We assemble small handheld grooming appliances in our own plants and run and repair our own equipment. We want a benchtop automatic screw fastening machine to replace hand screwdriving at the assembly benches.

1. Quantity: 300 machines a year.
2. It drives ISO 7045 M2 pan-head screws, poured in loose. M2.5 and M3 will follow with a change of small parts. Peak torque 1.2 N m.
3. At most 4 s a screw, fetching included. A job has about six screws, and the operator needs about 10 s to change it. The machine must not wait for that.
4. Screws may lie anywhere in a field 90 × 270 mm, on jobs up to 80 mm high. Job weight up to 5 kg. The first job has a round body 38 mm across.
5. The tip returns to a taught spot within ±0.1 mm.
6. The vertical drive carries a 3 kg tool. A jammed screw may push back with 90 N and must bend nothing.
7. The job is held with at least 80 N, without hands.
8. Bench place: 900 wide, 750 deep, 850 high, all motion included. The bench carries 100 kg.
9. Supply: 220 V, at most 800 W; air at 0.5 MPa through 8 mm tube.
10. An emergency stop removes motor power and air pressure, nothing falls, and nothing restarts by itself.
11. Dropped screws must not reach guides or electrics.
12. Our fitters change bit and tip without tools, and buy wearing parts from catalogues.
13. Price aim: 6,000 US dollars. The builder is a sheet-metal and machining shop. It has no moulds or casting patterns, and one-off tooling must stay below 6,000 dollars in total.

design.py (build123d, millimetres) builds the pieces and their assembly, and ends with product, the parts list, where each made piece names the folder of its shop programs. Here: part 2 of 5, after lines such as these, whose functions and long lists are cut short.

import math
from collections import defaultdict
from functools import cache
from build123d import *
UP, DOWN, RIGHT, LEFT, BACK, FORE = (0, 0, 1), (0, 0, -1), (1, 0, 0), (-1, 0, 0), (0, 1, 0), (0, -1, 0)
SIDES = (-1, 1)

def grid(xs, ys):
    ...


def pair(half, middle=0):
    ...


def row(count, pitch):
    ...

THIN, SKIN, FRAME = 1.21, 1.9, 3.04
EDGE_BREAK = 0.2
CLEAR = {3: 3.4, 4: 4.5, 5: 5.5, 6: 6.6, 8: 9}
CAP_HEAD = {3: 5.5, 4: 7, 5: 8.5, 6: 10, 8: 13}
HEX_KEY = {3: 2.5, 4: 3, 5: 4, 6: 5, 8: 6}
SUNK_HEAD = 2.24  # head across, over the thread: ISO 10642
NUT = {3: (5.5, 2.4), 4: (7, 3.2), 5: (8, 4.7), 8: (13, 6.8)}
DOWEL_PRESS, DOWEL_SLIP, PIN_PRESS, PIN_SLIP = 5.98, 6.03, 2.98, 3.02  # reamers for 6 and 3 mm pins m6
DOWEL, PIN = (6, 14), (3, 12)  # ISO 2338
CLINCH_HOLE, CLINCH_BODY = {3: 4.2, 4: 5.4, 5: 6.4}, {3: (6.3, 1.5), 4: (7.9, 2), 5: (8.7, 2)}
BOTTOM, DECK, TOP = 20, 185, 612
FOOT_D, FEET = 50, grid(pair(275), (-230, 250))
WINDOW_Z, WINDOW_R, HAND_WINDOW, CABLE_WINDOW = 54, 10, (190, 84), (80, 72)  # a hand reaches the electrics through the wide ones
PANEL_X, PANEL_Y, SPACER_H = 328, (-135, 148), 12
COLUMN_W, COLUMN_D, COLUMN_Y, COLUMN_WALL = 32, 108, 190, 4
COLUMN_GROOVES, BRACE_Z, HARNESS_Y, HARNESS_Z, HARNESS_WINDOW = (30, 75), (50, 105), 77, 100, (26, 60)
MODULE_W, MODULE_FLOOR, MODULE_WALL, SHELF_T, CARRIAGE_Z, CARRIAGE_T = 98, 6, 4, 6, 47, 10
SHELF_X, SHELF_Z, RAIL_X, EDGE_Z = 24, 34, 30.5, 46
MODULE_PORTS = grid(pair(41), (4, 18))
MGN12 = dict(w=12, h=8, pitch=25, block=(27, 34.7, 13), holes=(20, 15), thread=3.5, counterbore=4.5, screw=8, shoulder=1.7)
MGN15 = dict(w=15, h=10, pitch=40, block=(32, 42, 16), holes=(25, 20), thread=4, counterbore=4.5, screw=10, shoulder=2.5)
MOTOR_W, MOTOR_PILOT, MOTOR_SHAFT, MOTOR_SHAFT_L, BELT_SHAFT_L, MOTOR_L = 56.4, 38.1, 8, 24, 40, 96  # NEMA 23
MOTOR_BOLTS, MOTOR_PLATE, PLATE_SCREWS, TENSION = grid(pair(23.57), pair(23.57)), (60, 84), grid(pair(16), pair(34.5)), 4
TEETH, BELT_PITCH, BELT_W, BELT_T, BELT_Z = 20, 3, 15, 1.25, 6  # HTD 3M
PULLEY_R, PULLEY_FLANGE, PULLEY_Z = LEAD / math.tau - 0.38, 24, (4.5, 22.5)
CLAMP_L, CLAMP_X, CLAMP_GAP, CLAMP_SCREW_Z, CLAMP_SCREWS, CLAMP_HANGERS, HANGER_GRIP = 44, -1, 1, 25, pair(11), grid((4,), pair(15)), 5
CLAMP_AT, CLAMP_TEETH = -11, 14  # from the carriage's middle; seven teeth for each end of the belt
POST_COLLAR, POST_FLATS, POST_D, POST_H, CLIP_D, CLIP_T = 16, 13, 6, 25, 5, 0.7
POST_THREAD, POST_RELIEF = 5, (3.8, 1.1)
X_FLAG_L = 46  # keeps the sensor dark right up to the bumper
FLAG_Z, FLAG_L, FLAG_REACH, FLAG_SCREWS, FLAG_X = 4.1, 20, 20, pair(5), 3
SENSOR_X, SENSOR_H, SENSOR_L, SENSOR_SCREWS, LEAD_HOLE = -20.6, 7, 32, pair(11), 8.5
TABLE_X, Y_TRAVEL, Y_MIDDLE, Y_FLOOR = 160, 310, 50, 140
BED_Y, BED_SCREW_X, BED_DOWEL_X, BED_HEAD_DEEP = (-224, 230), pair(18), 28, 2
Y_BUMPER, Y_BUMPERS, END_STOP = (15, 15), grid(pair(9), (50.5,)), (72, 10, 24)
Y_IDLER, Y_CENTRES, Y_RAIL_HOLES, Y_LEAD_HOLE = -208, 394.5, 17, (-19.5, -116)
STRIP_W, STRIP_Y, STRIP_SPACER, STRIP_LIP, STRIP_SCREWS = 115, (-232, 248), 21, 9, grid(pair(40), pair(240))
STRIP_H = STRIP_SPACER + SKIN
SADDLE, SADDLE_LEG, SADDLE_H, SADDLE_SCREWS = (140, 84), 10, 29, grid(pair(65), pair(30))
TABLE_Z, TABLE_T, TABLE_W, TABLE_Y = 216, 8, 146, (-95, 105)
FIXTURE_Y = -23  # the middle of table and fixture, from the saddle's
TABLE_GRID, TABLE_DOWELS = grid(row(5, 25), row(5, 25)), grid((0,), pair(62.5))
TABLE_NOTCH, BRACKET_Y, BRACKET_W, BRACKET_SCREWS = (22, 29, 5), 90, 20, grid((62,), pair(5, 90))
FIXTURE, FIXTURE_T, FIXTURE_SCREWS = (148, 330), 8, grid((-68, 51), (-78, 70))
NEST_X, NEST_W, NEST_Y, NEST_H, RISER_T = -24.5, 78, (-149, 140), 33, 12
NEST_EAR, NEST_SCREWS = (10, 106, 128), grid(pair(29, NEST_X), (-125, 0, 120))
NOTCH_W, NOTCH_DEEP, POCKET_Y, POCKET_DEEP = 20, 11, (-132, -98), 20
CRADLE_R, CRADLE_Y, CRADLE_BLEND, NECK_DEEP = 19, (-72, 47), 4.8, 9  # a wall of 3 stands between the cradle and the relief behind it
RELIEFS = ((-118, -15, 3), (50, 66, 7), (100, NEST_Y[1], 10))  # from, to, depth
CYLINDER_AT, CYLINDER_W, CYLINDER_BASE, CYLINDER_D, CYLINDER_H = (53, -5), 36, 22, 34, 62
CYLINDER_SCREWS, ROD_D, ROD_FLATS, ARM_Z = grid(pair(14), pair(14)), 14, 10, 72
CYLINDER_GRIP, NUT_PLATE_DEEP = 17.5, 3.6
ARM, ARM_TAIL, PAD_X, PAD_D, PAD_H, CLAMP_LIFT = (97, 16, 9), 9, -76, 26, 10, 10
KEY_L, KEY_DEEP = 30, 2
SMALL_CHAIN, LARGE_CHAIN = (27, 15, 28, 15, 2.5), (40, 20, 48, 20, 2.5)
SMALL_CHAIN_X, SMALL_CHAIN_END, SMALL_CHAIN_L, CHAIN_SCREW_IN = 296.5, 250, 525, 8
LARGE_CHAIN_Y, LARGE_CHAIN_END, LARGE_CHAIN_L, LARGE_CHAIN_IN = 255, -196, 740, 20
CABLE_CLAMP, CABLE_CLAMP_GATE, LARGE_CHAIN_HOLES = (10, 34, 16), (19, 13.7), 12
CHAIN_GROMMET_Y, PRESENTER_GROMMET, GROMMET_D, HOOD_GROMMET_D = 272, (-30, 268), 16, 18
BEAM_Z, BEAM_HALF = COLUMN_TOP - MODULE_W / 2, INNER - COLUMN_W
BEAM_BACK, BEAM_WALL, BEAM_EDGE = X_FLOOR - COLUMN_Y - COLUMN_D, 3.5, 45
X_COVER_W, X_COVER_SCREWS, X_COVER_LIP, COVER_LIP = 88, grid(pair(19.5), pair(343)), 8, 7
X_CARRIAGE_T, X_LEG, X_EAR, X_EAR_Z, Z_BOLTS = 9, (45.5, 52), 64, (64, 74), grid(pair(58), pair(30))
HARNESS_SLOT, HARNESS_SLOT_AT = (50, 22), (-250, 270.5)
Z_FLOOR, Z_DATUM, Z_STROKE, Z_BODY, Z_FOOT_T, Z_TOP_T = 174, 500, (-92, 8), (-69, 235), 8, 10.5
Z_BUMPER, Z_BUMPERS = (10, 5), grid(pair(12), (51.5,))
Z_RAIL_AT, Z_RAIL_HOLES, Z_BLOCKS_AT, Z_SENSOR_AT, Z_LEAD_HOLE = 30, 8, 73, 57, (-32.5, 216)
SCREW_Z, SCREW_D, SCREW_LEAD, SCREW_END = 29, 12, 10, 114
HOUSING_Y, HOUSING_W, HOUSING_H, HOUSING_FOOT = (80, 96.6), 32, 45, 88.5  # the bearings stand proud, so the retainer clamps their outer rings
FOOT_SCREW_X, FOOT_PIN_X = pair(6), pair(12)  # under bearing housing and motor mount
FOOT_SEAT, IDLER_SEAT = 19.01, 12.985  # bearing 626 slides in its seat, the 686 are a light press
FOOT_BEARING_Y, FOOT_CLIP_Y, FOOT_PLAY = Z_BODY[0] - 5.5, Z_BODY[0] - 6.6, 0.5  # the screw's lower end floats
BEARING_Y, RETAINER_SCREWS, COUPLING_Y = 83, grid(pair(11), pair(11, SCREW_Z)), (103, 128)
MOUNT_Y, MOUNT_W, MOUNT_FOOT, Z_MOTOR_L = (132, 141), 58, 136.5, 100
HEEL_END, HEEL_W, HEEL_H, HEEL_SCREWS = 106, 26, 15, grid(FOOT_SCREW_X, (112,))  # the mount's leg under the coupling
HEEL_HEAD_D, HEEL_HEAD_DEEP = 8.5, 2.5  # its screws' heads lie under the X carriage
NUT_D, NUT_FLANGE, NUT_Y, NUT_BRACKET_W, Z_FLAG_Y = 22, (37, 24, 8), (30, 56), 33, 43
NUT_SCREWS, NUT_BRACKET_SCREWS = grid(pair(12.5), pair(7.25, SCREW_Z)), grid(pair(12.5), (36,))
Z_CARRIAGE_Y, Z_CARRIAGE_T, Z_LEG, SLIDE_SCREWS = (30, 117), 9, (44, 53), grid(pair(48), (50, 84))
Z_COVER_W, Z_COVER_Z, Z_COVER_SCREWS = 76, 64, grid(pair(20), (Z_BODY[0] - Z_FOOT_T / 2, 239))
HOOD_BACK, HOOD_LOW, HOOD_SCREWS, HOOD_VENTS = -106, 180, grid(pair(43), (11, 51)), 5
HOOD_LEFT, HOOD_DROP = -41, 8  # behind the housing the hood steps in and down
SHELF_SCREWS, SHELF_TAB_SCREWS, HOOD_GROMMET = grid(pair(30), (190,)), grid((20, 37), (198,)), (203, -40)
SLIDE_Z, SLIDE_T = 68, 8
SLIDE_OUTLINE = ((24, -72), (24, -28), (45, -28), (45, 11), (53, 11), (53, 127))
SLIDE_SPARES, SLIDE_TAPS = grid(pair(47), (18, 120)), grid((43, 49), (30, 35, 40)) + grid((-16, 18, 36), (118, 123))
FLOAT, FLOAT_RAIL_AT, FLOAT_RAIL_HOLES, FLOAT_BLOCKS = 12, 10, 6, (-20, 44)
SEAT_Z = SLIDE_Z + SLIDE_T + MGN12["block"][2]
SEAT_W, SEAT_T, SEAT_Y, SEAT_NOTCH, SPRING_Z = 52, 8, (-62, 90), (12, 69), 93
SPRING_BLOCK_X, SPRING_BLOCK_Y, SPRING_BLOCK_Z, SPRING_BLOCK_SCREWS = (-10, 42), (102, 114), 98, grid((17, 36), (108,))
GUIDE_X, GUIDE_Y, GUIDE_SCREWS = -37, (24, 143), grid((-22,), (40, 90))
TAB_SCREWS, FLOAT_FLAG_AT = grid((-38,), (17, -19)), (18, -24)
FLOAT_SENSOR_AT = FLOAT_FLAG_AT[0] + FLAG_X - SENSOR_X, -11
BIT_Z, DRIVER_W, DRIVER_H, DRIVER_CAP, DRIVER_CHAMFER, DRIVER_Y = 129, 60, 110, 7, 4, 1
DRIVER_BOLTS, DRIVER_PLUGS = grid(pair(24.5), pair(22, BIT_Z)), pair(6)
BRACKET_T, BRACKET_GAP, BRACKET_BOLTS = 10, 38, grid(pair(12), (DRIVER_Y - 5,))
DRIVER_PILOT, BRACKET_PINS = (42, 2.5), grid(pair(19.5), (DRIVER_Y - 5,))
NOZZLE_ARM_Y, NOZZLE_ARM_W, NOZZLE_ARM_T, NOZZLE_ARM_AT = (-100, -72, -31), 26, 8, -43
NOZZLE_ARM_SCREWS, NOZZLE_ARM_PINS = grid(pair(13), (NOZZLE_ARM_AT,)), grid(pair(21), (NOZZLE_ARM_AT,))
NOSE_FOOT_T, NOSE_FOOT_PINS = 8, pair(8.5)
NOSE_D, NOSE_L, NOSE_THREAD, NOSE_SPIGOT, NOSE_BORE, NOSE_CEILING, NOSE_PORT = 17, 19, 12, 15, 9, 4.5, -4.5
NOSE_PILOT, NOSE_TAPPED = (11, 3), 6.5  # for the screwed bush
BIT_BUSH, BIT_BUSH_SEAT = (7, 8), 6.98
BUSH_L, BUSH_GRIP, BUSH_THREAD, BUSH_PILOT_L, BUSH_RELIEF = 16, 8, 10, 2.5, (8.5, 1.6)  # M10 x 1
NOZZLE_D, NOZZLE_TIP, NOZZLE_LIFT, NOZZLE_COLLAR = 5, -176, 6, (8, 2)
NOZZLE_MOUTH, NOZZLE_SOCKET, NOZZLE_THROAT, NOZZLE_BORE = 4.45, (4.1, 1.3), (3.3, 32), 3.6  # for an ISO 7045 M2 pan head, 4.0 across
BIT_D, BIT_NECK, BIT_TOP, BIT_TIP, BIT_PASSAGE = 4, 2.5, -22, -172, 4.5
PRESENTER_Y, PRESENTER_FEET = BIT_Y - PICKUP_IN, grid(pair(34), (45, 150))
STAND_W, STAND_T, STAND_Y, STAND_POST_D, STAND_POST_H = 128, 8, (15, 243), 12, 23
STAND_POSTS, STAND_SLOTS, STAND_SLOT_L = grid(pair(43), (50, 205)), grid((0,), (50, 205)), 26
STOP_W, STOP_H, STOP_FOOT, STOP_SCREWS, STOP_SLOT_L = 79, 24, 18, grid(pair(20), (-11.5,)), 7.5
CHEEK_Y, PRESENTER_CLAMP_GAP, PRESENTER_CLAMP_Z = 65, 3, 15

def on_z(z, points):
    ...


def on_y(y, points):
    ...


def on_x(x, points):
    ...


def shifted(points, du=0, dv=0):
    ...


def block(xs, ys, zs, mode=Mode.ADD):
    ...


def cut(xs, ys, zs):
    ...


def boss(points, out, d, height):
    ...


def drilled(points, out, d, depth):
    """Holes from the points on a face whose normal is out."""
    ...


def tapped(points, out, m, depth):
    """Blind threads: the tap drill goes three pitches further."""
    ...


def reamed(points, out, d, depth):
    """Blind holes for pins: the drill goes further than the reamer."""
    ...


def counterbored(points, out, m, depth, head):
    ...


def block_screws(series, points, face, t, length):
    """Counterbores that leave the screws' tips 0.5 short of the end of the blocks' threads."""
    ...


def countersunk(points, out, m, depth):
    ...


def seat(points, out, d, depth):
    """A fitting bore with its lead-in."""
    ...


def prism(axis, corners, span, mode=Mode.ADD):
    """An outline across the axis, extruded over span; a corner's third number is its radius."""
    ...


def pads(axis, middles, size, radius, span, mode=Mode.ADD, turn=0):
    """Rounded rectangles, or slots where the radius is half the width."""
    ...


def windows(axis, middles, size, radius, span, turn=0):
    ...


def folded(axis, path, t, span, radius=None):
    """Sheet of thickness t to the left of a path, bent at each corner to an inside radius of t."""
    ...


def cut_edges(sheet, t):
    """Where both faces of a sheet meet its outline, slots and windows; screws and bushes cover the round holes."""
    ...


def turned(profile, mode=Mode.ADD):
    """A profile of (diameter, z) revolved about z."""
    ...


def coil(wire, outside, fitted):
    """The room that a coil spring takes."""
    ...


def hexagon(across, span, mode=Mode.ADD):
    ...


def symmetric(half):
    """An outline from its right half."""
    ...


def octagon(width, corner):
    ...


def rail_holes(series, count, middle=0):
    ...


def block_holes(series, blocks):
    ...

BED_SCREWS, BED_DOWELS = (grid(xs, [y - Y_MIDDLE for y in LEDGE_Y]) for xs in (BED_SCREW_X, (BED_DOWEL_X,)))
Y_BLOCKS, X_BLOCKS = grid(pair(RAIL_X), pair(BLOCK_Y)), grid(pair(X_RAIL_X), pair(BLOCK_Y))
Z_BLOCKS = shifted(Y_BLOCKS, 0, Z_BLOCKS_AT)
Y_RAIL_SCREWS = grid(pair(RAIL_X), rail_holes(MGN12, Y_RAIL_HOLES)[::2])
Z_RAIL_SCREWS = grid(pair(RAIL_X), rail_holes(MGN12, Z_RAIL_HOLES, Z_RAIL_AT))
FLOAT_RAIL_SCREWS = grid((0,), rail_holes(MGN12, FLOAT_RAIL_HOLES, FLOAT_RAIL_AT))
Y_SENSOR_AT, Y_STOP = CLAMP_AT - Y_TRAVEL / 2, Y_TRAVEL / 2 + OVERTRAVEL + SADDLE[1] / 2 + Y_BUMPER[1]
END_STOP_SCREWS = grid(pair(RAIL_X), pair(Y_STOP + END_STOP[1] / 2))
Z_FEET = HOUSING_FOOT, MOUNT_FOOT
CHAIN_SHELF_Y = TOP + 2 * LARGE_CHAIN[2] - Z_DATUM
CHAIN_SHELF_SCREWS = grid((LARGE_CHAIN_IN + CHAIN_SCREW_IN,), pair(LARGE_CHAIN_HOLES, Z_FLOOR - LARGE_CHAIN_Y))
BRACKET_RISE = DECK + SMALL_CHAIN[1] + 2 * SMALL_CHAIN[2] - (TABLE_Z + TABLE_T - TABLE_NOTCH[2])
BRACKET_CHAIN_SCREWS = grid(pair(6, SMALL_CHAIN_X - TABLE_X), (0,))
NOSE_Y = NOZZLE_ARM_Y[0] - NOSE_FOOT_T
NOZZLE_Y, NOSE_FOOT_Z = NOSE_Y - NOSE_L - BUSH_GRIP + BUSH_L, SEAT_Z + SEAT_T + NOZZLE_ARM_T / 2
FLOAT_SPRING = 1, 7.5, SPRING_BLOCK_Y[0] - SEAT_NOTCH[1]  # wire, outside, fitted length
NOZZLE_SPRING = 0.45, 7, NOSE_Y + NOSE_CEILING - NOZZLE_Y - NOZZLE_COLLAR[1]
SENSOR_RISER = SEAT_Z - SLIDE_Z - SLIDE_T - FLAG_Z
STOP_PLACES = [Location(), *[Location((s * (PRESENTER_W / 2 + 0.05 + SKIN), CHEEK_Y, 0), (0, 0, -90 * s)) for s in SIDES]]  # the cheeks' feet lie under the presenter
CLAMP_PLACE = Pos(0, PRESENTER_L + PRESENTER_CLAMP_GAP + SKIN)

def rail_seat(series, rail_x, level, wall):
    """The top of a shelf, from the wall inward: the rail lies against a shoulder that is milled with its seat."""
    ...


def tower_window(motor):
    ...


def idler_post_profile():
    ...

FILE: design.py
@cache
def make_idler_post():
    with BuildPart() as post:
        turned(idler_post_profile())
        for s in SIDES:  # spanner flats
            cut(pair(POST_COLLAR), (s * POST_FLATS / 2, s * POST_COLLAR), (0, PULLEY_Z[0]))
    return post.part


@cache
def make_belt_clamp():
    heel = PULLEY_R + CLAMP_GAP
    with BuildPart() as clamp:
        prism("y", [(CLAMP_X, FLAG_Z), (PULLEY_R, FLAG_Z), (PULLEY_R, CLAMP_SCREW_Z + 5), (heel, CLAMP_SCREW_Z + 5), (heel, CARRIAGE_Z), (CLAMP_X, CARRIAGE_Z)], pair(CLAMP_L / 2))
        windows("x", grid(row(CLAMP_TEETH, BELT_PITCH), (BELT_Z + BELT_W / 2 - 2,)), (1.8, BELT_W + 6), 0.9, (PULLEY_R - 1.2, PULLEY_R))  # grooves for the HTD 3M teeth
        drilled(on_x(PULLEY_R, grid(CLAMP_SCREWS, (CLAMP_SCREW_Z + 1,))), RIGHT, 4, PULLEY_R - CLAMP_X)
        tapped(on_z(CARRIAGE_Z, CLAMP_HANGERS), UP, 4, 9)
        tapped(on_z(FLAG_Z, grid((FLAG_X,), FLAG_SCREWS)), DOWN, 3, 6)
    return clamp.part


@cache
def make_pressure_plate():
    with BuildPart() as plate:
        pads("x", [(0, BELT_Z + 14)], (CLAMP_L, 29), 2, (0, FRAME))
        drilled(on_x(FRAME, grid(CLAMP_SCREWS, (CLAMP_SCREW_Z + 1,))), RIGHT, CLEAR[4], FRAME)
    return plate.part


def vane(length):
    with BuildPart() as flag:
        pads("z", [(2 - FLAG_REACH / 2, 0)], (FLAG_REACH + 4, length), 1.5, (-THIN, 0))
        drilled(on_z(0, grid((0,), FLAG_SCREWS)), UP, CLEAR[3], THIN)
    return flag.part


@cache
def make_flag():
    return vane(FLAG_L)


@cache
def make_x_flag():
    return vane(X_FLAG_L)


# Y axes


def module_section(length):
    """The extrusion of both Y beds and the Z body: a trough, two rail shelves, four screw ports and fine grooves outside."""
    out, wall, under, rib = MODULE_W / 2, MODULE_W / 2 - MODULE_WALL, SHELF_Z - SHELF_T, MODULE_PORTS[-1][0] - 4
    with BuildPart() as bar:
        prism("y", symmetric([(out, -MODULE_FLOOR, 1), (out, EDGE_Z, 1), (wall, EDGE_Z, 1), *rail_seat(MGN12, RAIL_X, SHELF_Z, wall), (SHELF_X, SHELF_Z), (SHELF_X, under, 1),
                              (wall, under, 1), (wall, 22, 1), (rib, 22, 2), (rib, 14, 2), (wall, 14, 1), (wall, 8, 1), (rib, 8, 2), (rib, 0, 1)]), length)
        windows("y", grid(pair(out), (2, 10, 18, 26)), (1.6, 3), 0.5, length)
    return bar.part


@cache
def make_y_bed():
    motor = Y_IDLER + Y_CENTRES
    with BuildPart() as bed:
        add(module_section(BED_Y))
        drilled(on_z(SHELF_Z, Y_RAIL_SCREWS), UP, 3, SHELF_T)
        drilled(on_z(SHELF_Z, END_STOP_SCREWS), UP, 5, SHELF_T)
        drilled(on_z(0, BED_SCREWS), UP, CLEAR[5], MODULE_FLOOR)
        drilled(on_z(0, BED_SCREWS), UP, 10.5, BED_HEAD_DEEP)
        seat(on_z(-MODULE_FLOOR, BED_DOWELS[:1]), DOWN, DOWEL_SLIP, MODULE_FLOOR)
        windows("z", BED_DOWELS[1:], (DOWEL_SLIP, 9), DOWEL_SLIP / 2, (-MODULE_FLOOR, 0))  # the rear dowel only sets the direction
        drilled(on_z(0, shifted(PLATE_SCREWS, 0, motor)), UP, 4, MODULE_FLOOR)
        drilled(on_z(0, shifted(grid((SENSOR_X,), SENSOR_SCREWS), 0, Y_SENSOR_AT)), UP, 3, MODULE_FLOOR)
        drilled(on_z(0, [Y_LEAD_HOLE]), UP, LEAD_HOLE, MODULE_FLOOR)
        seat(on_z(0, [(0, Y_IDLER)]), UP, POST_THREAD, MODULE_FLOOR)
        tower_window(motor)
    return bed.part


@cache
def make_end_stop():
    """A bar across both shelves; its two bumpers meet the saddle."""
    width, t, height = END_STOP
    with BuildPart() as bar:
        block(pair(width / 2), (0, t), (SHELF_Z, SHELF_Z + height))
        drilled(on_z(SHELF_Z + height, grid(pair(RAIL_X), (t / 2,))), UP, CLEAR[5], height)
        drilled(on_y(0, Y_BUMPERS), FORE, 4, t)
    return bar.part


@cache
def make_saddle():
    half = SADDLE[0] / 2
    with BuildPart() as saddle:
        prism("y", symmetric([(half, 0), (half, SADDLE_H), (half - SADDLE_LEG, SADDLE_H), (half - SADDLE_LEG, CARRIAGE_T)]), pair(SADDLE[1] / 2))
        block_screws(MGN12, Y_BLOCKS, CARRIAGE_T, CARRIAGE_T, 10)
        counterbored(on_z(CARRIAGE_T, shifted(CLAMP_HANGERS, 0, CLAMP_AT)), UP, 4, CARRIAGE_T, CARRIAGE_T - HANGER_GRIP)
        tapped(on_z(SADDLE_H, SADDLE_SCREWS), UP, 5, 12)
    return saddle.part


@cache
def make_cover_strip(brushed=True):
    """A foot in front; the rear end stands on two spacers."""
    half, (front, rear), foot = STRIP_W / 2, STRIP_Y, STRIP_SCREWS[0][1] - 6
    with BuildPart() as strip:
        folded("y", [(half, STRIP_H - STRIP_LIP), (half, STRIP_H), (-half, STRIP_H), (-half, STRIP_H - STRIP_LIP)], SKIN, (front + 4.5, rear))
        folded("x", [(rear, STRIP_H), (front, STRIP_H), (front, SKIN), (foot, SKIN)], SKIN, pair(half - 4.5))
        drilled(on_z(STRIP_H, STRIP_SCREWS), UP, CLEAR[4], STRIP_H)
        if brushed:
            chamfer(cut_edges(strip.part, SKIN), EDGE_BREAK)
    return strip.part


@cache
def make_table():
    half, (notch_w, notch_l, notch_deep) = TABLE_W / 2, TABLE_NOTCH
    with BuildPart() as table:
        pads("z", [(0, sum(TABLE_Y) / 2)], (TABLE_W, TABLE_Y[1] - TABLE_Y[0]), 3, (0, TABLE_T))
        windows("z", grid(pair(half), TABLE_Y[1:]), (2 * notch_w, 2 * notch_l), 4, (TABLE_T - notch_deep, TABLE_T))
        counterbored(on_z(TABLE_T, shifted(SADDLE_SCREWS, 0, -FIXTURE_Y)), UP, 5, TABLE_T, 5.2)
        drilled(on_z(TABLE_T, TABLE_GRID), UP, 5, TABLE_T)
        seat(on_z(TABLE_T, TABLE_DOWELS), UP, DOWEL_PRESS, TABLE_T)
        for s in SIDES:
            drilled([(s * x, y, TABLE_T) for x, y in FIXTURE_SCREWS], UP, 4, TABLE_T)
            drilled([(s * x, y, TABLE_T) for x, y in BRACKET_SCREWS], UP, 3, TABLE_T)
    return table.part


@cache
def make_chain_bracket():
    inner, outer = (SMALL_CHAIN_X - TABLE_X + s * SMALL_CHAIN[0] / 2 for s in SIDES)
    wall = inner - FRAME
    with BuildPart() as bracket:
        folded("y", [(TABLE_W / 2 - TABLE_NOTCH[0] + 5, 0), (wall, 0), (wall, BRACKET_RISE), (outer, BRACKET_RISE)], FRAME, pair(BRACKET_W / 2))
        drilled(on_z(FRAME, shifted(BRACKET_SCREWS, 0, -BRACKET_Y)), UP, CLEAR[3], FRAME)
        drilled(on_z(BRACKET_RISE + FRAME, BRACKET_CHAIN_SCREWS), UP, CLEAR[3], FRAME)
    return bracket.part


# Fixtures


@cache
def make_right_fixture_plate():
    with BuildPart() as plate:
        pads("z", [(0, 0)], FIXTURE, 2, (0, FIXTURE_T))
        counterbored(on_z(FIXTURE_T, FIXTURE_SCREWS), UP, 4, FIXTURE_T, 4.2)
        windows("z", [CYLINDER_AT], (CYLINDER_W + 0.6,) * 2, 4.3, (0, NUT_PLATE_DEEP))  # for the nut plate
        drilled(on_z(FIXTURE_T, shifted(CYLINDER_SCREWS, *CYLINDER_AT)), UP, CLEAR[3], FIXTURE_T)
        seat(on_z(0, TABLE_DOWELS), DOWN, DOWEL_SLIP, FIXTURE_T)
        countersunk(on_z(0, NEST_SCREWS), DOWN, 5, FIXTURE_T)
    return plate.part


@cache
def make_left_fixture_plate():
    with BuildPart() as plate:
        add(mirror(make_right_fixture_plate(), Plane.YZ, mode=Mode.PRIVATE))
    return plate.part


@cache
def make_nut_plate():
    """The clamp cylinder's screws hold in steel, and the laminate is only squeezed."""
    with BuildPart() as plate:
        pads("z", [(0, 0)], (CYLINDER_W, CYLINDER_W), 4, (0, FRAME))
        drilled(on_z(FRAME, CYLINDER_SCREWS), UP, 3, FRAME)
    return plate.part


def nest_outline():
    (inner, outer), (ear, start, end) = pair(NEST_W / 2, NEST_X), NEST_EAR
    return [(outer, NEST_Y[0], 2), (outer, NEST_Y[1], 2), (inner, NEST_Y[1], 2), (inner, end, 7), (inner - ear, end, 2), (inner - ear, start, 2), (inner, start, 7), (inner, NEST_Y[0], 2)]


@cache
def make_nest_riser():
    with BuildPart() as riser:
        prism("z", nest_outline(), (0, RISER_T))
        drilled(on_z(RISER_T, NEST_SCREWS), UP, CLEAR[5], RISER_T)
    return riser.part


@cache
def make_right_nest():
    with BuildPart(mode=Mode.PRIVATE) as cradle:
        boss([(NEST_X, CRADLE_Y[0], NEST_H)], BACK, 2 * CRADLE_R, CRADLE_Y[1] - CRADLE_Y[0])
        fillet(cradle.edges().filter_by(GeomType.CIRCLE), CRADLE_BLEND)
    with BuildPart() as nest:
        prism("z", nest_outline(), (0, NEST_H))
        for start, end, deep in RELIEFS:
            cut(pair(NEST_W, NEST_X), (start, end), (NEST_H - deep, NEST_H))
        windows("z", [(NEST_X, NEST_Y[0])], (NOTCH_W, 2 * (POCKET_Y[1] - NEST_Y[0])), 4, (NEST_H - NOTCH_DEEP, NEST_H))
        windows("z", [(NEST_X, sum(POCKET_Y) / 2)], (NOTCH_W, POCKET_Y[1] - POCKET_Y[0]), 4, (NEST_H - POCKET_DEEP, NEST_H))
        add(cradle.part, mode=Mode.SUBTRACT)
        drilled([(NEST_X, CRADLE_Y[1] - 2 * CRADLE_BLEND, NEST_H + CRADLE_R - NECK_DEEP)], FORE, 2 * CRADLE_R, NEST_Y[1])
        tapped(on_z(0, NEST_SCREWS), DOWN, 5, 13)
    return nest.part


@cache
def make_left_nest():
    with BuildPart() as nest:
        add(mirror(make_right_nest(), Plane.YZ, mode=Mode.PRIVATE))
    return nest.part


@cache
def make_clamp_arm():
    length, width, t = ARM
    with BuildPart() as arm:
        pads("z", [(ARM_TAIL - length / 2, 0)], (length, width), 1, (0, t))
        windows("z", [(0, 0)], (2 * KEY_L, ROD_FLATS + 0.06), ROD_FLATS / 2 + 0.03, (0, KEY_DEEP))  # keyed on the rod's flats, along the arm so that no notch crosses it
        drilled([(0, 0, t)], UP, CLEAR[6], t)
        drilled([(PAD_X, 0, t)], UP, 4, t)
    return arm.part


# Z axis


@cache
def make_z_body():
    low, high = Z_BODY
    with BuildPart() as body:
        add(module_section(Z_BODY))
        windows("z", [(0, MOUNT_Y[0] + 56)], (MOUNT_W + 2, 120), 4, (SHELF_Z - SHELF_T, SHELF_Z))  # room for the motor
        windows("z", [(0, high)], (40, 66), 7, (-MODULE_FLOOR, 0))
        drilled(on_z(SHELF_Z, Z_RAIL_SCREWS), UP, 3, SHELF_T)
        drilled(on_z(0, shifted(grid((SENSOR_X,), SENSOR_SCREWS), 0, Z_SENSOR_AT)), UP, 3, MODULE_FLOOR)
        drilled(on_z(0, [(y, BEAM_Z - Z_DATUM - x) for x, y in Z_BOLTS]), UP, 5, MODULE_FLOOR)
        drilled(on_z(0, SHELF_SCREWS), UP, 4, MODULE_FLOOR)
        drilled(on_z(0, [Z_LEAD_HOLE]), UP, LEAD_HOLE, MODULE_FLOOR)
        drilled(on_z(0, grid(FOOT_SCREW_X, Z_FEET) + HEEL_SCREWS), UP, CLEAR[4], MODULE_FLOOR)
        drilled(on_z(-MODULE_FLOOR, HEEL_SCREWS), DOWN, HEEL_HEAD_D, HEEL_HEAD_DEEP)
        drilled(on_z(0, grid(FOOT_PIN_X, Z_FEET)), UP, PIN_PRESS, MODULE_FLOOR)
        tapped(on_y(low, MODULE_PORTS), FORE, 4, 10)
        tapped(on_y(high, MODULE_PORTS), BACK, 4, 10)
    return body.part


def z_end_plate(span):
    half, cover = MODULE_W / 2, Z_COVER_W / 2 - THIN - 0.5
    prism("y", symmetric([(half, -MODULE_FLOOR, 1), (half, Z_COVER_Z - COVER_LIP - 1.5, 1), (cover, Z_COVER_Z - COVER_LIP - 1.5, 2), (cover, Z_COVER_Z - THIN, 2)]), span)


@cache
def make_z_foot_plate():
    with BuildPart() as plate:
        z_end_plate((-Z_FOOT_T, 0))
        counterbored(on_y(-Z_FOOT_T, MODULE_PORTS), FORE, 4, Z_FOOT_T, 4.2)
        seat([(0, 0, SCREW_Z)], BACK, FOOT_SEAT, Z_BODY[0] - FOOT_BEARING_Y + FOOT_PLAY)
        drilled(on_y(0, Z_BUMPERS), BACK, 4, Z_FOOT_T)
        drilled([(0, 0, SCREW_Z)], BACK, 15, Z_FOOT_T)
        tapped([(x, y - Z_BODY[0], Z_COVER_Z - THIN) for x, y in Z_COVER_SCREWS if y < 0], UP, 3, 8)
    return plate.part


@cache
def make_z_top_plate():
    with BuildPart() as plate:
        z_end_plate((0, Z_TOP_T))
        counterbored(on_y(Z_TOP_T, MODULE_PORTS), BACK, 4, Z_TOP_T, 4.5)
        drilled([(0, Z_TOP_T, SCREW_Z)], BACK, 46, Z_TOP_T)  # round the motor's encoder
        drilled(on_y(Z_TOP_T, HOOD_SCREWS), BACK, 3, Z_TOP_T)
        tapped([(x, y - Z_BODY[1], Z_COVER_Z - THIN) for x, y in Z_COVER_SCREWS if y > 0], UP, 3, 8)
    return plate.part


def pinned_foot(y):
    """Two threads and two pin holes, for a block that stands on the Z trough's floor."""
    tapped(on_z(0, grid(FOOT_SCREW_X, (y,))), DOWN, 4, 7.5)
    reamed(on_z(0, grid(FOOT_PIN_X, (y,))), DOWN, PIN_SLIP, PIN[1] - MODULE_FLOOR + 0.5)


@cache
def make_z_motor_mount():
    with BuildPart() as mount:
        pads("y", [(0, SCREW_Z)], (MOUNT_W, 2 * SCREW_Z), 2, MOUNT_Y)
        pads("y", [(0, HEEL_H / 2)], (HEEL_W, HEEL_H), 1, (HEEL_END, MOUNT_Y[0]))  # keeps the plate upright when the carriage meets its bumpers
        seat([(0, MOUNT_Y[1], SCREW_Z)], BACK, MOTOR_PILOT + 0.05, 2.5)
        drilled([(0, MOUNT_Y[1], SCREW_Z)], BACK, 24, MOUNT_Y[1] - MOUNT_Y[0])
        counterbored(on_y(MOUNT_Y[0], shifted(MOTOR_BOLTS, 0, SCREW_Z)), FORE, 4, MOUNT_Y[1] - MOUNT_Y[0], 4.2)
        drilled(on_y(MOUNT_Y[1], Z_BUMPERS), BACK, 4, MOUNT_Y[1] - MOUNT_Y[0])
        pinned_foot(MOUNT_FOOT)
        tapped(on_z(0, HEEL_SCREWS), DOWN, 4, 10)
    return mount.part


@cache
def make_bearing_housing():
    low, high = HOUSING_Y
    with BuildPart() as housing:
        pads("y", [(0, HOUSING_H / 2)], (HOUSING_W, HOUSING_H), 1, HOUSING_Y)
        seat([(0, high, SCREW_Z)], BACK, 22, high - BEARING_Y)  # two bearings 708A
        drilled([(0, high, SCREW_Z)], BACK, 18, high - low)
        tapped(on_y(high, RETAINER_SCREWS), BACK, 3, 7)
        pinned_foot(HOUSING_FOOT)
    return housing.part


@cache
def make_bearing_retainer():
    with BuildPart() as retainer:
        pads("y", [(0, SCREW_Z)], (HOUSING_W, HOUSING_W), 3, (0, FRAME))
        drilled([(0, FRAME, SCREW_Z)], BACK, 19, FRAME)
        drilled(on_y(FRAME, RETAINER_SCREWS), BACK, CLEAR[3], FRAME)
    return retainer.part


@cache
def make_nut_bracket():
    half = NUT_BRACKET_W / 2
    with BuildPart() as bracket:
        prism("y", symmetric([(8, FLAG_Z), (8, 12, 3.5), (half, 12), (half, CARRIAGE_Z)]), NUT_Y)
        seat([(0, NUT_Y[1], SCREW_Z)], BACK, NUT_D + 0.05, NUT_Y[1] - NUT_Y[0])
        tapped(on_y(NUT_Y[1], NUT_SCREWS), BACK, 4, 10)
        tapped(on_z(CARRIAGE_Z, NUT_BRACKET_SCREWS), UP, 4, 8.5)
        tapped(on_z(FLAG_Z, shifted(grid((FLAG_X,), FLAG_SCREWS), 0, Z_FLAG_Y)), DOWN, 3, 6)
    return bracket.part


@cache
def make_z_carriage():
    face, (inner, outer) = CARRIAGE_Z + Z_CARRIAGE_T, Z_LEG
    with BuildPart() as carriage:
        prism("y", symmetric([(outer, CARRIAGE_Z), (outer, SLIDE_Z), (inner, SLIDE_Z), (inner, face)]), Z_CARRIAGE_Y)
        block_screws(MGN12, Z_BLOCKS, face, Z_CARRIAGE_T, 8)
        counterbored(on_z(face, NUT_BRACKET_SCREWS), UP, 4, Z_CARRIAGE_T, 4.2)
        tapped(on_z(SLIDE_Z, SLIDE_SCREWS), UP, 4, 11)
    return carriage.part


@cache
def make_z_cover():
    half = Z_COVER_W / 2
    with BuildPart() as cover:
        folded("y", [(half, -COVER_LIP), (half, 0), (-half, 0), (-half, -COVER_LIP)], THIN, (Z_BODY[0] - Z_FOOT_T, Z_BODY[1] + Z_TOP_T))
        drilled(on_z(0, Z_COVER_SCREWS), UP, CLEAR[3], THIN)
    return cover.part


@cache
def make_z_hood():
    half, top, chain = MODULE_W / 2, Z_BODY[1] + Z_TOP_T + THIN, Z_FLOOR - LARGE_CHAIN_Y
    roof, jog = top - HOOD_DROP, -MODULE_FLOOR - 2 * THIN
    with BuildPart() as hood:
        folded("z", [(half, HOOD_LOW), (half, roof), (HOOD_LEFT, roof), (HOOD_LEFT, HOOD_LOW)], THIN, (HOOD_BACK + 3, jog - 2))
        folded("x", [(HOOD_LOW, HOOD_BACK), (roof, HOOD_BACK), (roof, jog), (top, jog), (top, 0)], THIN, (HOOD_LEFT + 3, half - 3))
        prism("y", symmetric([(half, 1 - MODULE_FLOOR), (half, Z_COVER_Z, 2)]), (top - THIN, top))
        windows("x", [(HOOD_LOW, chain - 5)], (2 * (CHAIN_SHELF_Y + LARGE_CHAIN[1] + 1.5 - HOOD_LOW), LARGE_CHAIN[0] + 13), 2, (half - THIN, half))  # for the chain
        windows("x", grid([HOOD_LOW + 29 + y for y in row(HOOD_VENTS, 10)], (-34,)), (4, 36), 2, (half - THIN, half))  # vents
        windows("x", [(HOOD_LOW, HOOD_GROMMET[1])], (2 * (HOOD_GROMMET[0] - HOOD_LOW) + HOOD_GROMMET_D, HOOD_GROMMET_D), HOOD_GROMMET_D / 2, (HOOD_LEFT, HOOD_LEFT + THIN))
        drilled(on_y(top, HOOD_SCREWS), BACK, CLEAR[3], THIN)
        drilled(on_z(HOOD_BACK, SHELF_TAB_SCREWS), DOWN, CLEAR[3], THIN)
    return hood.part


@cache
def make_chain_shelf():
    with BuildPart() as shelf:
        folded("x", [(HOOD_LOW + 12, HOOD_BACK + THIN), (CHAIN_SHELF_Y, HOOD_BACK + THIN), (CHAIN_SHELF_Y, -MODULE_FLOOR), (HOOD_LOW + 2, -MODULE_FLOOR)], SKIN, pair(MODULE_W / 2 - 4))
        cut((-MODULE_W / 2, 12), (CHAIN_SHELF_Y - 12, CHAIN_SHELF_Y), (HOOD_BACK, 0))
        cut((-MODULE_W / 2, 12), (HOOD_LOW, CHAIN_SHELF_Y), (HOOD_BACK, HOOD_BACK / 2))
        drilled(on_z(HOOD_BACK + THIN, SHELF_TAB_SCREWS), DOWN, CLINCH_HOLE[3], SKIN)
        drilled(on_z(-MODULE_FLOOR, SHELF_SCREWS), UP, CLEAR[4], SKIN)
        drilled(on_y(CHAIN_SHELF_Y, CHAIN_SHELF_SCREWS), BACK, CLINCH_HOLE[3], SKIN)
    return shelf.part

# Head


@cache
def make_slide_plate():
    face = SLIDE_Z + SLIDE_T
    with BuildPart() as plate:
        prism("z", symmetric([(x, y, 4 if k in (1, 3) else 3) for k, (x, y) in enumerate(SLIDE_OUTLINE)]), (SLIDE_Z, face))
        counterbored(on_z(face, SLIDE_SCREWS), UP, 4, SLIDE_T, 4.2)
        drilled(on_z(face, SLIDE_SPARES), UP, CLEAR[6], SLIDE_T)
        drilled(on_z(face, FLOAT_RAIL_SCREWS + GUIDE_SCREWS + TAB_SCREWS + SLIDE_TAPS + shifted(grid((0,), SENSOR_SCREWS), *FLOAT_SENSOR_AT)), UP, 3, SLIDE_T)
        drilled(on_z(face, SPRING_BLOCK_SCREWS), UP, 4, SLIDE_T)
    return plate.part


@cache
def make_spring_block():
    low = SLIDE_Z + SLIDE_T
    with BuildPart() as bar:
        block(SPRING_BLOCK_X, SPRING_BLOCK_Y, (low, SPRING_BLOCK_Z))
        counterbored(on_z(SPRING_BLOCK_Z, SPRING_BLOCK_SCREWS), UP, 4, SPRING_BLOCK_Z - low, 4.2)
        drilled([(0, SPRING_BLOCK_Y[1], SPRING_Z)], BACK, 5.3, SPRING_BLOCK_Y[1] - SPRING_BLOCK_Y[0])
    return bar.part


@cache
def make_float_spring():
    with BuildPart() as spring:
        coil(*FLOAT_SPRING)
    return spring.part


@cache
def make_driver_seat():
    half, face, (notch, floor) = SEAT_W / 2, SEAT_Z + SEAT_T, SEAT_NOTCH
    with BuildPart() as plate:
        prism("z", symmetric([(half, SEAT_Y[0], 3), (half, SEAT_Y[1], 3), (notch / 2 + 2, SEAT_Y[1]), (notch / 2 + 2, floor, 3.5)]), (SEAT_Z, face))
        block_screws(MGN12, grid((0,), FLOAT_BLOCKS), face, SEAT_T, 8)
        countersunk(on_z(SEAT_Z, BRACKET_BOLTS), DOWN, 4, SEAT_T)
        drilled(on_z(face, NOZZLE_ARM_SCREWS), UP, 4, SEAT_T)
        drilled(on_z(face, BRACKET_PINS + NOZZLE_ARM_PINS), UP, PIN_PRESS, SEAT_T)
        drilled(on_z(face, shifted(grid((0,), FLAG_SCREWS), *FLOAT_FLAG_AT)), UP, 3, SEAT_T)
        tapped([(0, floor, SPRING_Z)], BACK, 4, 9)
    return plate.part


@cache
def make_driver_bracket():
    half, back, front = DRIVER_W / 2 + 1, SEAT_Z + SEAT_T, BIT_Z + DRIVER_W / 2 - 1
    span, (pilot, deep) = (DRIVER_Y - BRACKET_T, DRIVER_Y), DRIVER_PILOT
    with BuildPart() as bracket:
        prism("y", symmetric([(half, back), (half, front, 2)]), span)
        windows("y", [(0, front)], (BRACKET_GAP, BRACKET_GAP + 2 * (front - BIT_Z)), BRACKET_GAP / 2, span)
        seat([(0, DRIVER_Y, BIT_Z)], BACK, pilot + 0.03, deep + 0.5)  # centres the driver
        drilled(on_y(DRIVER_Y, DRIVER_BOLTS), BACK, CLEAR[4], BRACKET_T)
        tapped(on_z(back, BRACKET_BOLTS), DOWN, 4, 10)
        reamed(on_z(back, BRACKET_PINS), DOWN, PIN_SLIP, PIN[1] - SEAT_T + 1)
    return bracket.part


@cache
def make_nozzle_arm():
    (low, waist, high), back = NOZZLE_ARM_Y, SEAT_Z + SEAT_T
    with BuildPart() as arm:
        prism("z", symmetric([(NOZZLE_ARM_W / 2, low), (NOZZLE_ARM_W / 2, waist, 7), (SEAT_W / 2, waist, 3), (SEAT_W / 2, high, 1)]), (back, back + NOZZLE_ARM_T))
        counterbored(on_z(back + NOZZLE_ARM_T, NOZZLE_ARM_SCREWS), UP, 4, NOZZLE_ARM_T, 3)
        reamed(on_z(back, NOZZLE_ARM_PINS), DOWN, PIN_SLIP, PIN[1] - SEAT_T + 0.5)
        tapped([(0, low, NOSE_FOOT_Z)], FORE, 4, 10)
        reamed(on_y(low, grid(NOSE_FOOT_PINS, (NOSE_FOOT_Z,))), FORE, PIN_SLIP, PIN[1] - NOSE_FOOT_T + 1)
    return arm.part


@cache
def make_nose_foot():
    half, back = NOZZLE_ARM_W / 2, SEAT_Z + SEAT_T
    with BuildPart() as foot:
        prism("y", symmetric([(half, back - 2, 1), (half, BIT_Z + half, 8)]), (NOSE_Y, NOZZLE_ARM_Y[0]))
        seat([(0, NOSE_Y, BIT_Z)], FORE, NOSE_THREAD + 0.03, NOSE_FOOT_T)
        counterbored([(0, NOSE_Y, NOSE_FOOT_Z)], FORE, 4, NOSE_FOOT_T, 4.2)
        drilled(on_y(NOSE_Y, grid(NOSE_FOOT_PINS, (NOSE_FOOT_Z,))), FORE, PIN_PRESS, NOSE_FOOT_T)
    return foot.part


@cache
def make_nosepiece():
    """The vacuum chamber, between the bit's guide bush above and the nozzle's screwed bush below."""
    (pilot, deep), ledge = NOSE_PILOT, NOSE_SPIGOT - BIT_BUSH[1]
    with BuildPart() as nose:
        turned([(NOSE_BORE, -NOSE_L), (NOSE_D - 1, -NOSE_L), (NOSE_D, 0.5 - NOSE_L), (NOSE_D, 0), (NOSE_THREAD, 0), (NOSE_THREAD, NOSE_SPIGOT - 0.7), (NOSE_THREAD - 1.4, NOSE_SPIGOT),
                (BIT_PASSAGE, NOSE_SPIGOT), (BIT_PASSAGE, NOSE_CEILING), (NOSE_BORE, NOSE_CEILING)])
        seat([(0, 0, NOSE_SPIGOT)], UP, BIT_BUSH_SEAT, NOSE_SPIGOT - ledge)
        seat([(0, 0, -NOSE_L)], DOWN, pilot, deep)
        drilled([(0, 0, deep - NOSE_L)], DOWN, BUSH_THREAD, NOSE_TAPPED)
        cut(pair(NOSE_D / 2), (NOSE_D / 2 - 1, NOSE_D), (2 * NOSE_PORT, 0))
        drilled([(0, NOSE_D / 2, NOSE_PORT)], BACK, 5, NOSE_D / 2)  # vacuum port
    return nose.part


def nozzle_bush_profile():
    pilot, shoulder, (neck, relief) = NOSE_PILOT[0] - 0.03, BUSH_GRIP - BUSH_L, BUSH_RELIEF
    step = shoulder + BUSH_PILOT_L
    return [(NOZZLE_D, 0), (BUSH_THREAD - 1.2, 0), (BUSH_THREAD, -0.6), (BUSH_THREAD, step + relief), (neck, step + relief), (neck, step), (pilot, step), (pilot, shoulder),
            (NOSE_D - 1, shoulder), (NOSE_D, shoulder - 0.5), (NOSE_D, 0.5 - BUSH_L), (NOSE_D - 1, -BUSH_L), (NOZZLE_D, -BUSH_L)]


@cache
def make_nozzle_bush():
    """A knurled cap that guides the nozzle. It is unscrewed by hand: nozzle, spring and bit then come out downward."""
    with BuildPart() as bush:
        turned(nozzle_bush_profile())
    return bush.part


def nozzle_profile():
    d, tip, (collar, t), (socket, deep), (throat, long) = NOZZLE_D - 0.03, NOZZLE_TIP - NOZZLE_Y, NOZZLE_COLLAR, NOZZLE_SOCKET, NOZZLE_THROAT
    top, lead_in = NOSE_Y + NOSE_CEILING - NOZZLE_Y - NOZZLE_LIFT, (NOZZLE_MOUTH - socket) / 2 / math.tan(math.radians(30))
    return [(NOZZLE_MOUTH, tip), (d, tip), (d, 0), (collar, 0), (collar, t), (NOZZLE_D + 0.8, t), (NOZZLE_D + 0.8, top), (NOZZLE_BORE, top),
            (NOZZLE_BORE, tip + long), (throat, tip + long), (throat, tip + deep), (socket, tip + deep), (socket, tip + lead_in)]


@cache
def make_nozzle():
    """A change part, with its bush, for each size of screw. The head is centred in the socket, and its crown shuts the throat, which the vacuum switch sees."""
    with BuildPart() as nozzle:
        turned(nozzle_profile())
    return nozzle.part


@cache
def make_nozzle_spring():
    with BuildPart() as spring:
        coil(*NOZZLE_SPRING)
    return spring.part


@cache
def make_hose_guide():
    low = SLIDE_Z + SLIDE_T
    with BuildPart() as guide:
        folded("y", [(GUIDE_X, low + 28), (GUIDE_X, low), (-17, low)], SKIN, GUIDE_Y)
        cut((GUIDE_X, 0), (SPRING_BLOCK_Y[0], GUIDE_Y[1]), (low, low + 2 * SKIN + 1))
        drilled(on_z(low + SKIN, GUIDE_SCREWS), UP, CLEAR[3], SKIN)
        windows("x", grid((82, 120, 134), (low + 19,)), (5, 8), 1, (GUIDE_X, GUIDE_X + SKIN))  # for cable ties
    return guide.part


@cache
def make_side_tab():
    low = SLIDE_Z + SLIDE_T
    with BuildPart() as tab:
        prism("z", [(-46, -27, 1), (-32, -27, 1), (-32, 22, 1), (-64, 22, 1), (-64, 14, 1), (-46, 14, 5)], (low, low + FRAME))
        drilled(on_z(low + FRAME, TAB_SCREWS), UP, CLEAR[3], FRAME)
    return tab.part


@cache
def make_sensor_riser():
    with BuildPart() as riser:
        block((-9, 3.5), pair(SENSOR_L / 2), (0, SENSOR_RISER))
        drilled(on_z(SENSOR_RISER, grid((0,), SENSOR_SCREWS)), UP, CLEAR[3], SENSOR_RISER)
    return riser.part


# Presenter stand


def stand_plate(front):
    pads("z", [(0, (front + STAND_Y[1]) / 2)], (STAND_W, STAND_Y[1] - front), 3, (0, STAND_T))


@cache
def make_stand_base():
    with BuildPart() as base:
        stand_plate(STAND_Y[0] + 6)
        countersunk(on_z(0, STAND_POSTS), DOWN, 5, STAND_T)
        windows("z", STAND_SLOTS, (CLEAR[5], STAND_SLOT_L), CLEAR[5] / 2, (0, STAND_T))  # to bring the pickup point near the bit
    return base.part


@cache
def make_stand_post():
    with BuildPart() as post:
        turned([(5, 0), (STAND_POST_D - 0.8, 0), (STAND_POST_D, 0.4), (STAND_POST_D, STAND_POST_H - 0.4), (STAND_POST_D - 0.8, STAND_POST_H), (5, STAND_POST_H)])
    return post.part


@cache
def make_stand_top():
    with BuildPart() as plate:
        stand_plate(STAND_Y[0])
        countersunk(on_z(STAND_T, STAND_POSTS), UP, 5, STAND_T)
        windows("z", STAND_SLOTS, (CLEAR[5], STAND_SLOT_L), CLEAR[5] / 2, (0, STAND_T))  # for the key to the base's screws
        drilled([(Pos(0, PRESENTER_Y, STAND_T) * place * Pos(at)).position for place in (*STOP_PLACES, CLAMP_PLACE) for at in STOP_SCREWS], UP, 4, STAND_T)
    return plate.part


@cache
def make_presenter_stop():
    """One on each side, and one in front, whose screws lie open: its slots set the pickup point under the bit with the presenter in place."""
    with BuildPart() as stop:
        folded("x", [(-STOP_FOOT, 0), (0, 0), (0, STOP_H)], SKIN, pair(STOP_W / 2))
        windows("z", STOP_SCREWS, (CLEAR[4], STOP_SLOT_L), CLEAR[4] / 2, (0, SKIN))
    return stop.part


@cache
def make_presenter_clamp():
    """Its screw pushes the presenter forward, and holds it against the front stop."""
    with BuildPart() as clamp:
        add(make_presenter_stop())
        drilled([(0, 0, PRESENTER_CLAMP_Z)], BACK, CLINCH_HOLE[4], SKIN)
    return clamp.part


# Standard parts


def shank(m, length):
    return [(0, -length), (0.78 * m, -length), (m, 0.11 * m - length)]


@cache
def make_cap_screw(m, length):
    with BuildPart() as screw:
        turned([*shank(m, length), (m, 0), (CAP_HEAD[m], 0), (CAP_HEAD[m], 0.9 * m), (0.9 * CAP_HEAD[m], m), (0, m)])
        hexagon(HEX_KEY[m], (0.45 * m, m), Mode.SUBTRACT)
    return screw.part


@cache
def make_button_screw(m, length):
    with BuildPart() as screw:
        turned([*shank(m, length), (m, 0), (1.9 * m, 0), (1.9 * m, 0.08 * m), (1.62 * m, 0.3 * m), (0.9 * m, 0.55 * m), (0, 0.55 * m)])
        hexagon(HEX_KEY[m] - 0.5, (0.2 * m, 0.55 * m), Mode.SUBTRACT)
    return screw.part


@cache
def make_sunk_screw(m, length):
    with BuildPart() as screw:
        turned([*shank(m, length), (m, (1 - SUNK_HEAD) * m / 2), (SUNK_HEAD * m, 0), (0, 0)])
        hexagon(0.6 * m, (-0.44 * m, 0), Mode.SUBTRACT)
    return screw.part


@cache
def make_set_screw():
    with BuildPart() as screw:
        turned([*shank(4, 5), (4, 0), (0, 0)])
        hexagon(2, (-2, 0), Mode.SUBTRACT)
    return screw.part


@cache
def make_nut(d, across, height):
    with BuildPart() as nut:
        hexagon(across, (0, height))
        turned([(d, 0), (across, 0), (1.2 * across, 0.06 * across), (1.2 * across, height - 0.06 * across), (across, height), (d, height)], Mode.INTERSECT)
    return nut.part


@cache
def make_ring(bore, outside, width):
    with BuildPart() as ring:
        turned([(bore, 0), (outside, 0), (outside, width), (bore, width)])
    return ring.part


@cache
def make_clinch_nut(m):
    hole, (body, height) = CLINCH_HOLE[m], CLINCH_BODY[m]
    with BuildPart() as nut:
        turned([(m, -0.9), (hole, -0.9), (hole, 0), (body, 0), (body, height), (m, height)])
    return nut.part


@cache
def make_dowel(d, length):
    with BuildPart() as pin:
        turned([(0, 0), (0.8 * d, 0), (d, 0.1 * d), (d, length - 0.1 * d), (0.8 * d, length), (0, length)])
    return pin.part


@cache
def make_e_clip():
    with BuildPart() as clip:
        add(make_ring(CLIP_D, 11, CLIP_T))
        prism("z", [(0, -2), (6, -2.8), (6, 2.8), (0, 2)], (0, CLIP_T), Mode.SUBTRACT)
    return clip.part


@cache
def make_spacer(m, height, stud):
    with BuildPart() as spacer:
        hexagon(CAP_HEAD[m], (0, height))
        turned([*shank(m, stud), (m, 0), (0, 0)])
        drilled([(0, 0, height)], UP, m, 2 * m)
    return spacer.part


@cache
def make_panel_spacer():
    with BuildPart() as spacer:
        hexagon(NUT[4][0], (0, SPACER_H))
        drilled([(0, 0, SPACER_H)], UP, 4, SPACER_H)
    return spacer.part


@cache
def make_foot():
    with BuildPart() as foot:
        turned([(0, -BOTTOM), (FOOT_D - 6, -BOTTOM), (FOOT_D, 3 - BOTTOM), (FOOT_D, -10), (FOOT_D - 6, 0), (8, 0), (8, 13), (7, 14), (0, 14)])
    return foot.part


@cache
def make_buffer(d, height, m, stud):
    with BuildPart() as buffer:
        turned([*shank(m, stud), (m, 0), (d, 0), (d, height - 0.5), (d - 1, height), (0, height)])
    return buffer.part


@cache
def make_grommet(d, t):
    with BuildPart() as grommet:
        turned([(d - 3, -t - 1.5), (d + 4, -t - 1.5), (d + 4, -t), (d, -t), (d, 0), (d + 4, 0), (d + 4, 1.5), (d - 3, 1.5)])
    return grommet.part


@cache
def make_edge_strip(window):
    with BuildPart() as strip:
        for grown, span, mode in ((2, (-FRAME - 1, -FRAME), Mode.ADD), (0, (-FRAME, 0), Mode.ADD), (2, (0, 1), Mode.ADD), (-1, (-FRAME - 1, 1), Mode.SUBTRACT)):
            pads("y", [(0, 0)], [size + 2 * grown for size in window], WINDOW_R + grown, span, mode)
    return strip.part


@cache
def make_harness_bush():
    deep = THIN + BEAM_WALL
    with BuildPart() as bush:
        for grown, span, mode in ((0, (-deep, 0), Mode.ADD), (2, (0, 1), Mode.ADD), (-0.8, (-deep, 1), Mode.SUBTRACT)):
            pads("z", [(0, 0)], [size + 2 * grown for size in HARNESS_SLOT], 7 + grown, span, mode)
    return bush.part


@cache
def make_column_bush():
    with BuildPart() as bush:
        for grown, mode in ((0, Mode.ADD), (-0.8, Mode.SUBTRACT)):
            pads("z", [(0, 0)], [size + 2 * grown for size in HARNESS_WINDOW], 7 + grown, (-COLUMN_WALL, 0), mode)
    return bush.part


@cache
def make_deck_seal():
    """Its lip is stuck on the deck, and its web is squeezed in the slit beside a Y bed, whose side is x = 0."""
    with BuildPart() as seal:
        prism("y", [(-0.2, -3), (1, -3), (1, 0), (5, 0), (5, 0.8), (-0.2, 0.8)], pair((BED_Y[1] - BED_Y[0]) / 2))
    return seal.part


@cache
def make_cable_clamp():
    (length, width, height), (gate, high) = CABLE_CLAMP, CABLE_CLAMP_GATE
    with BuildPart() as clamp:
        block(pair(length / 2), pair(width / 2), (0, height))
        cut(pair(length), pair(gate / 2), (0, high))
        drilled(on_z(height, grid((0,), pair(LARGE_CHAIN_HOLES))), UP, CLEAR[3], height)
    return clamp.part


@cache
def make_lead_bush():
    with BuildPart() as bush:
        turned([(6.5, -MODULE_FLOOR), (LEAD_HOLE, -MODULE_FLOOR), (LEAD_HOLE, 0), (11, 0), (11, 1), (6.5, 1)])
    return bush.part


@cache
def make_cable_tie(d):
    with BuildPart() as tie:
        turned([(d, -1.5), (d + 2, -1.5), (d + 2, 1.5), (d, 1.5)])
        block((d / 2 + 0.5, d / 2 + 5), pair(2), pair(2.2))
    return tie.part


# Bought drive parts


def rail(series, count):
    holes = on_z(series["h"], grid((0,), rail_holes(series, count)))
    length = count * series["pitch"] - (5 if series is MGN12 else 10)
    with BuildPart() as bar:
        block(pair(series["w"] / 2), pair(length / 2), (0, series["h"]))
        for s in SIDES:
            cut((s * (series["w"] / 2 - 1), s * series["w"]), pair(length), (series["h"] - 3.5, series["h"] - 1.5))
        drilled(holes, UP, 3.5, series["h"])
        drilled(holes, UP, 6, series["counterbore"])
    return bar.part


@cache
def make_rail_12(count):
    return rail(MGN12, count)


@cache
def make_rail_15(count):
    return rail(MGN15, count)


def guide_block(series):
    (width, length, height), top, half = series["block"], series["h"], series["w"] / 2 + 0.03
    with BuildPart() as body:
        prism("y", symmetric([(half, top + 0.5), (half, top - 1.53), (half - 1, top - 1.53), (half - 1, top - 3.47), (half, top - 3.47), (half, height - top - 2), (width / 2, height - top - 2), (width / 2, height)]), pair(length / 2))
        for s in SIDES:  # end wipers
            cut(pair(width), (s * (length / 2 - 5), s * length), (height - 0.5, height))
        drilled(on_z(height, block_holes(series, [(0, 0)])), UP, 3, series["thread"])
    return body.part


@cache
def make_block_12():
    return guide_block(MGN12)


@cache
def make_block_15():
    return guide_block(MGN15)


def motor_case(length, cap):
    """NEMA 23: the face is z = 0, the cables leave toward -y."""
    with BuildPart() as case:
        pads("z", [(0, 0)], (MOTOR_W, MOTOR_W), 3, (-10, 0))
        prism("z", octagon(MOTOR_W - 0.4, 6), (18 - length, -10))
        boss([(0, 0, -length)], UP, cap, 18)  # encoder
        boss([(0, 0, 0)], UP, MOTOR_PILOT, 1.6)
        block(pair(12), (-MOTOR_W / 2 - 4, 0), (20 - length, 32 - length))  # the keyed sockets with their plugs
        drilled([(0, 0, -12)], UP, 35, 40)
        drilled([(0, 0, 1.6)], UP, MOTOR_SHAFT + 0.06, length - 6)
        drilled(on_z(0, MOTOR_BOLTS), UP, 4, 8)
    return case.part


@cache
def make_belt_motor():
    return motor_case(MOTOR_L, 50)


@cache
def make_z_motor():
    return motor_case(Z_MOTOR_L, 42)


@cache
def make_rotor(shaft):
    flat = (MOTOR_SHAFT / 2 - 0.5, MOTOR_SHAFT)
    with BuildPart() as rotor:
        turned([(0, -85), (MOTOR_SHAFT, -85), (MOTOR_SHAFT, -51.95), (34.4, -51.95), (34.4, -12.05), (MOTOR_SHAFT, -12.05), (MOTOR_SHAFT, shaft - 0.5), (MOTOR_SHAFT - 1, shaft), (0, shaft)])
        cut(flat, pair(MOTOR_SHAFT), (4, MOTOR_SHAFT_L))
        cut(pair(MOTOR_SHAFT), flat, (4, MOTOR_SHAFT_L))
    return rotor.part


def toothed_wheel():
    (low, high), rim = PULLEY_Z, 2 * PULLEY_R
    turned([(0, low), (PULLEY_FLANGE, low), (PULLEY_FLANGE, low + 1), (rim, low + 1), (rim, high - 1), (PULLEY_FLANGE, high - 1), (PULLEY_FLANGE, high), (0, high)])
    with PolarLocations(PULLEY_R - 0.3, TEETH):
        with Locations((0, 0, (low + high) / 2)):
            Cylinder(0.9, high - low - 2, mode=Mode.SUBTRACT)


def on_hub(out, radius):
    """A place on the axis of one of the pulley's two set screws."""
    return out[0] * radius, out[1] * radius, PULLEY_Z[0] - 4


@cache
def make_pulley():
    with BuildPart() as pulley:
        toothed_wheel()
        boss([(0, 0, PULLEY_Z[0])], DOWN, 18, 8)
        drilled([(0, 0, PULLEY_Z[1])], UP, MOTOR_SHAFT, 26)
        for out in (RIGHT, BACK):
            drilled([on_hub(out, 9)], out, 4, 9)
    return pulley.part


@cache
def make_idler():
    with BuildPart() as idler:
        toothed_wheel()
        drilled([(0, 0, PULLEY_Z[1])], UP, 11, 18)
        drilled([(0, 0, PULLEY_Z[1])], UP, IDLER_SEAT, 5)
        drilled([(0, 0, PULLEY_Z[0])], DOWN, IDLER_SEAT, 5)
    return idler.part


@cache
def make_belt(centres):
    # Only the belt's back is drawn, and as a loop: its teeth lie in the grooves of pulleys and clamp, and its two ends meet in the clamp
    with BuildPart() as belt:
        for r, mode in ((PULLEY_R + BELT_T, Mode.ADD), (PULLEY_R, Mode.SUBTRACT)):
            pads("z", [(0, centres / 2)], (2 * r, centres + 2 * r), r, (BELT_Z, BELT_Z + BELT_W), mode)
    return belt.part


@cache
def make_sensor():
    with BuildPart() as sensor:
        block((-2.9, 9.1), pair(SENSOR_L / 2), (0, SENSOR_H))
        cut((2.9, 9.1), pair(SENSOR_L / 2), (2.2, 4.8))
        drilled(on_z(SENSOR_H, grid((0,), SENSOR_SCREWS)), UP, 3.2, SENSOR_H)
    return sensor.part


@cache
def make_ball_screw():
    low, shoulder = Z_BODY[0], FOOT_BEARING_Y + 6
    with BuildPart() as screw:
        turned([(0, low - Z_FOOT_T), (6, low - Z_FOOT_T), (6, FOOT_CLIP_Y), (CLIP_D, FOOT_CLIP_Y), (CLIP_D, FOOT_CLIP_Y + 0.8), (6, FOOT_CLIP_Y + 0.8), (6, shoulder), (9, shoulder),
                (9, low + 2), (SCREW_D, low + 2), (SCREW_D, BEARING_Y), (8, BEARING_Y), (8, COUPLING_Y[0] - 1), (6, COUPLING_Y[0] - 1), (6, SCREW_END), (0, SCREW_END)])
    return screw.part


@cache
def make_ball_nut():
    flange, flats, t = NUT_FLANGE
    with BuildPart() as nut:
        turned([(SCREW_D + 0.06, -24), (NUT_D, -24), (NUT_D, 0), (flange, 0), (flange, t), (SCREW_D + 0.06, t)])
        for s in SIDES:
            cut(pair(flange), (s * flats / 2, s * flange), (0, t))
        drilled(on_z(t, shifted(NUT_SCREWS, 0, -SCREW_Z)), UP, CLEAR[4], t)
    return nut.part


@cache
def make_coupling():
    low, high = COUPLING_Y
    with BuildPart() as coupling:
        turned([(6, low), (19, low), (19, low + 10), (16, low + 10), (16, high - 10), (19, high - 10), (19, high), (MOTOR_SHAFT, high), (MOTOR_SHAFT, SCREW_END + 1), (6, SCREW_END + 1)])
    return coupling.part


@cache
def make_shoulder_screw():
    length = SPRING_BLOCK_Y[1] - SEAT_NOTCH[1]
    with BuildPart() as screw:
        turned([*shank(4, length + 7), (4, -length), (5, -length), (5, 0), (9, 0), (9, 4), (0, 4)])
        hexagon(2.5, (1.5, 4), Mode.SUBTRACT)
    return screw.part


# Servo screwdriver: z = 0 is its underside


@cache
def make_driver_body():
    with BuildPart() as body:
        prism("z", octagon(DRIVER_W, DRIVER_CHAMFER), (DRIVER_CAP, DRIVER_H - DRIVER_CAP))
        drilled([(0, 0, DRIVER_CAP)], DOWN, 30.06, 80)
    return body.part
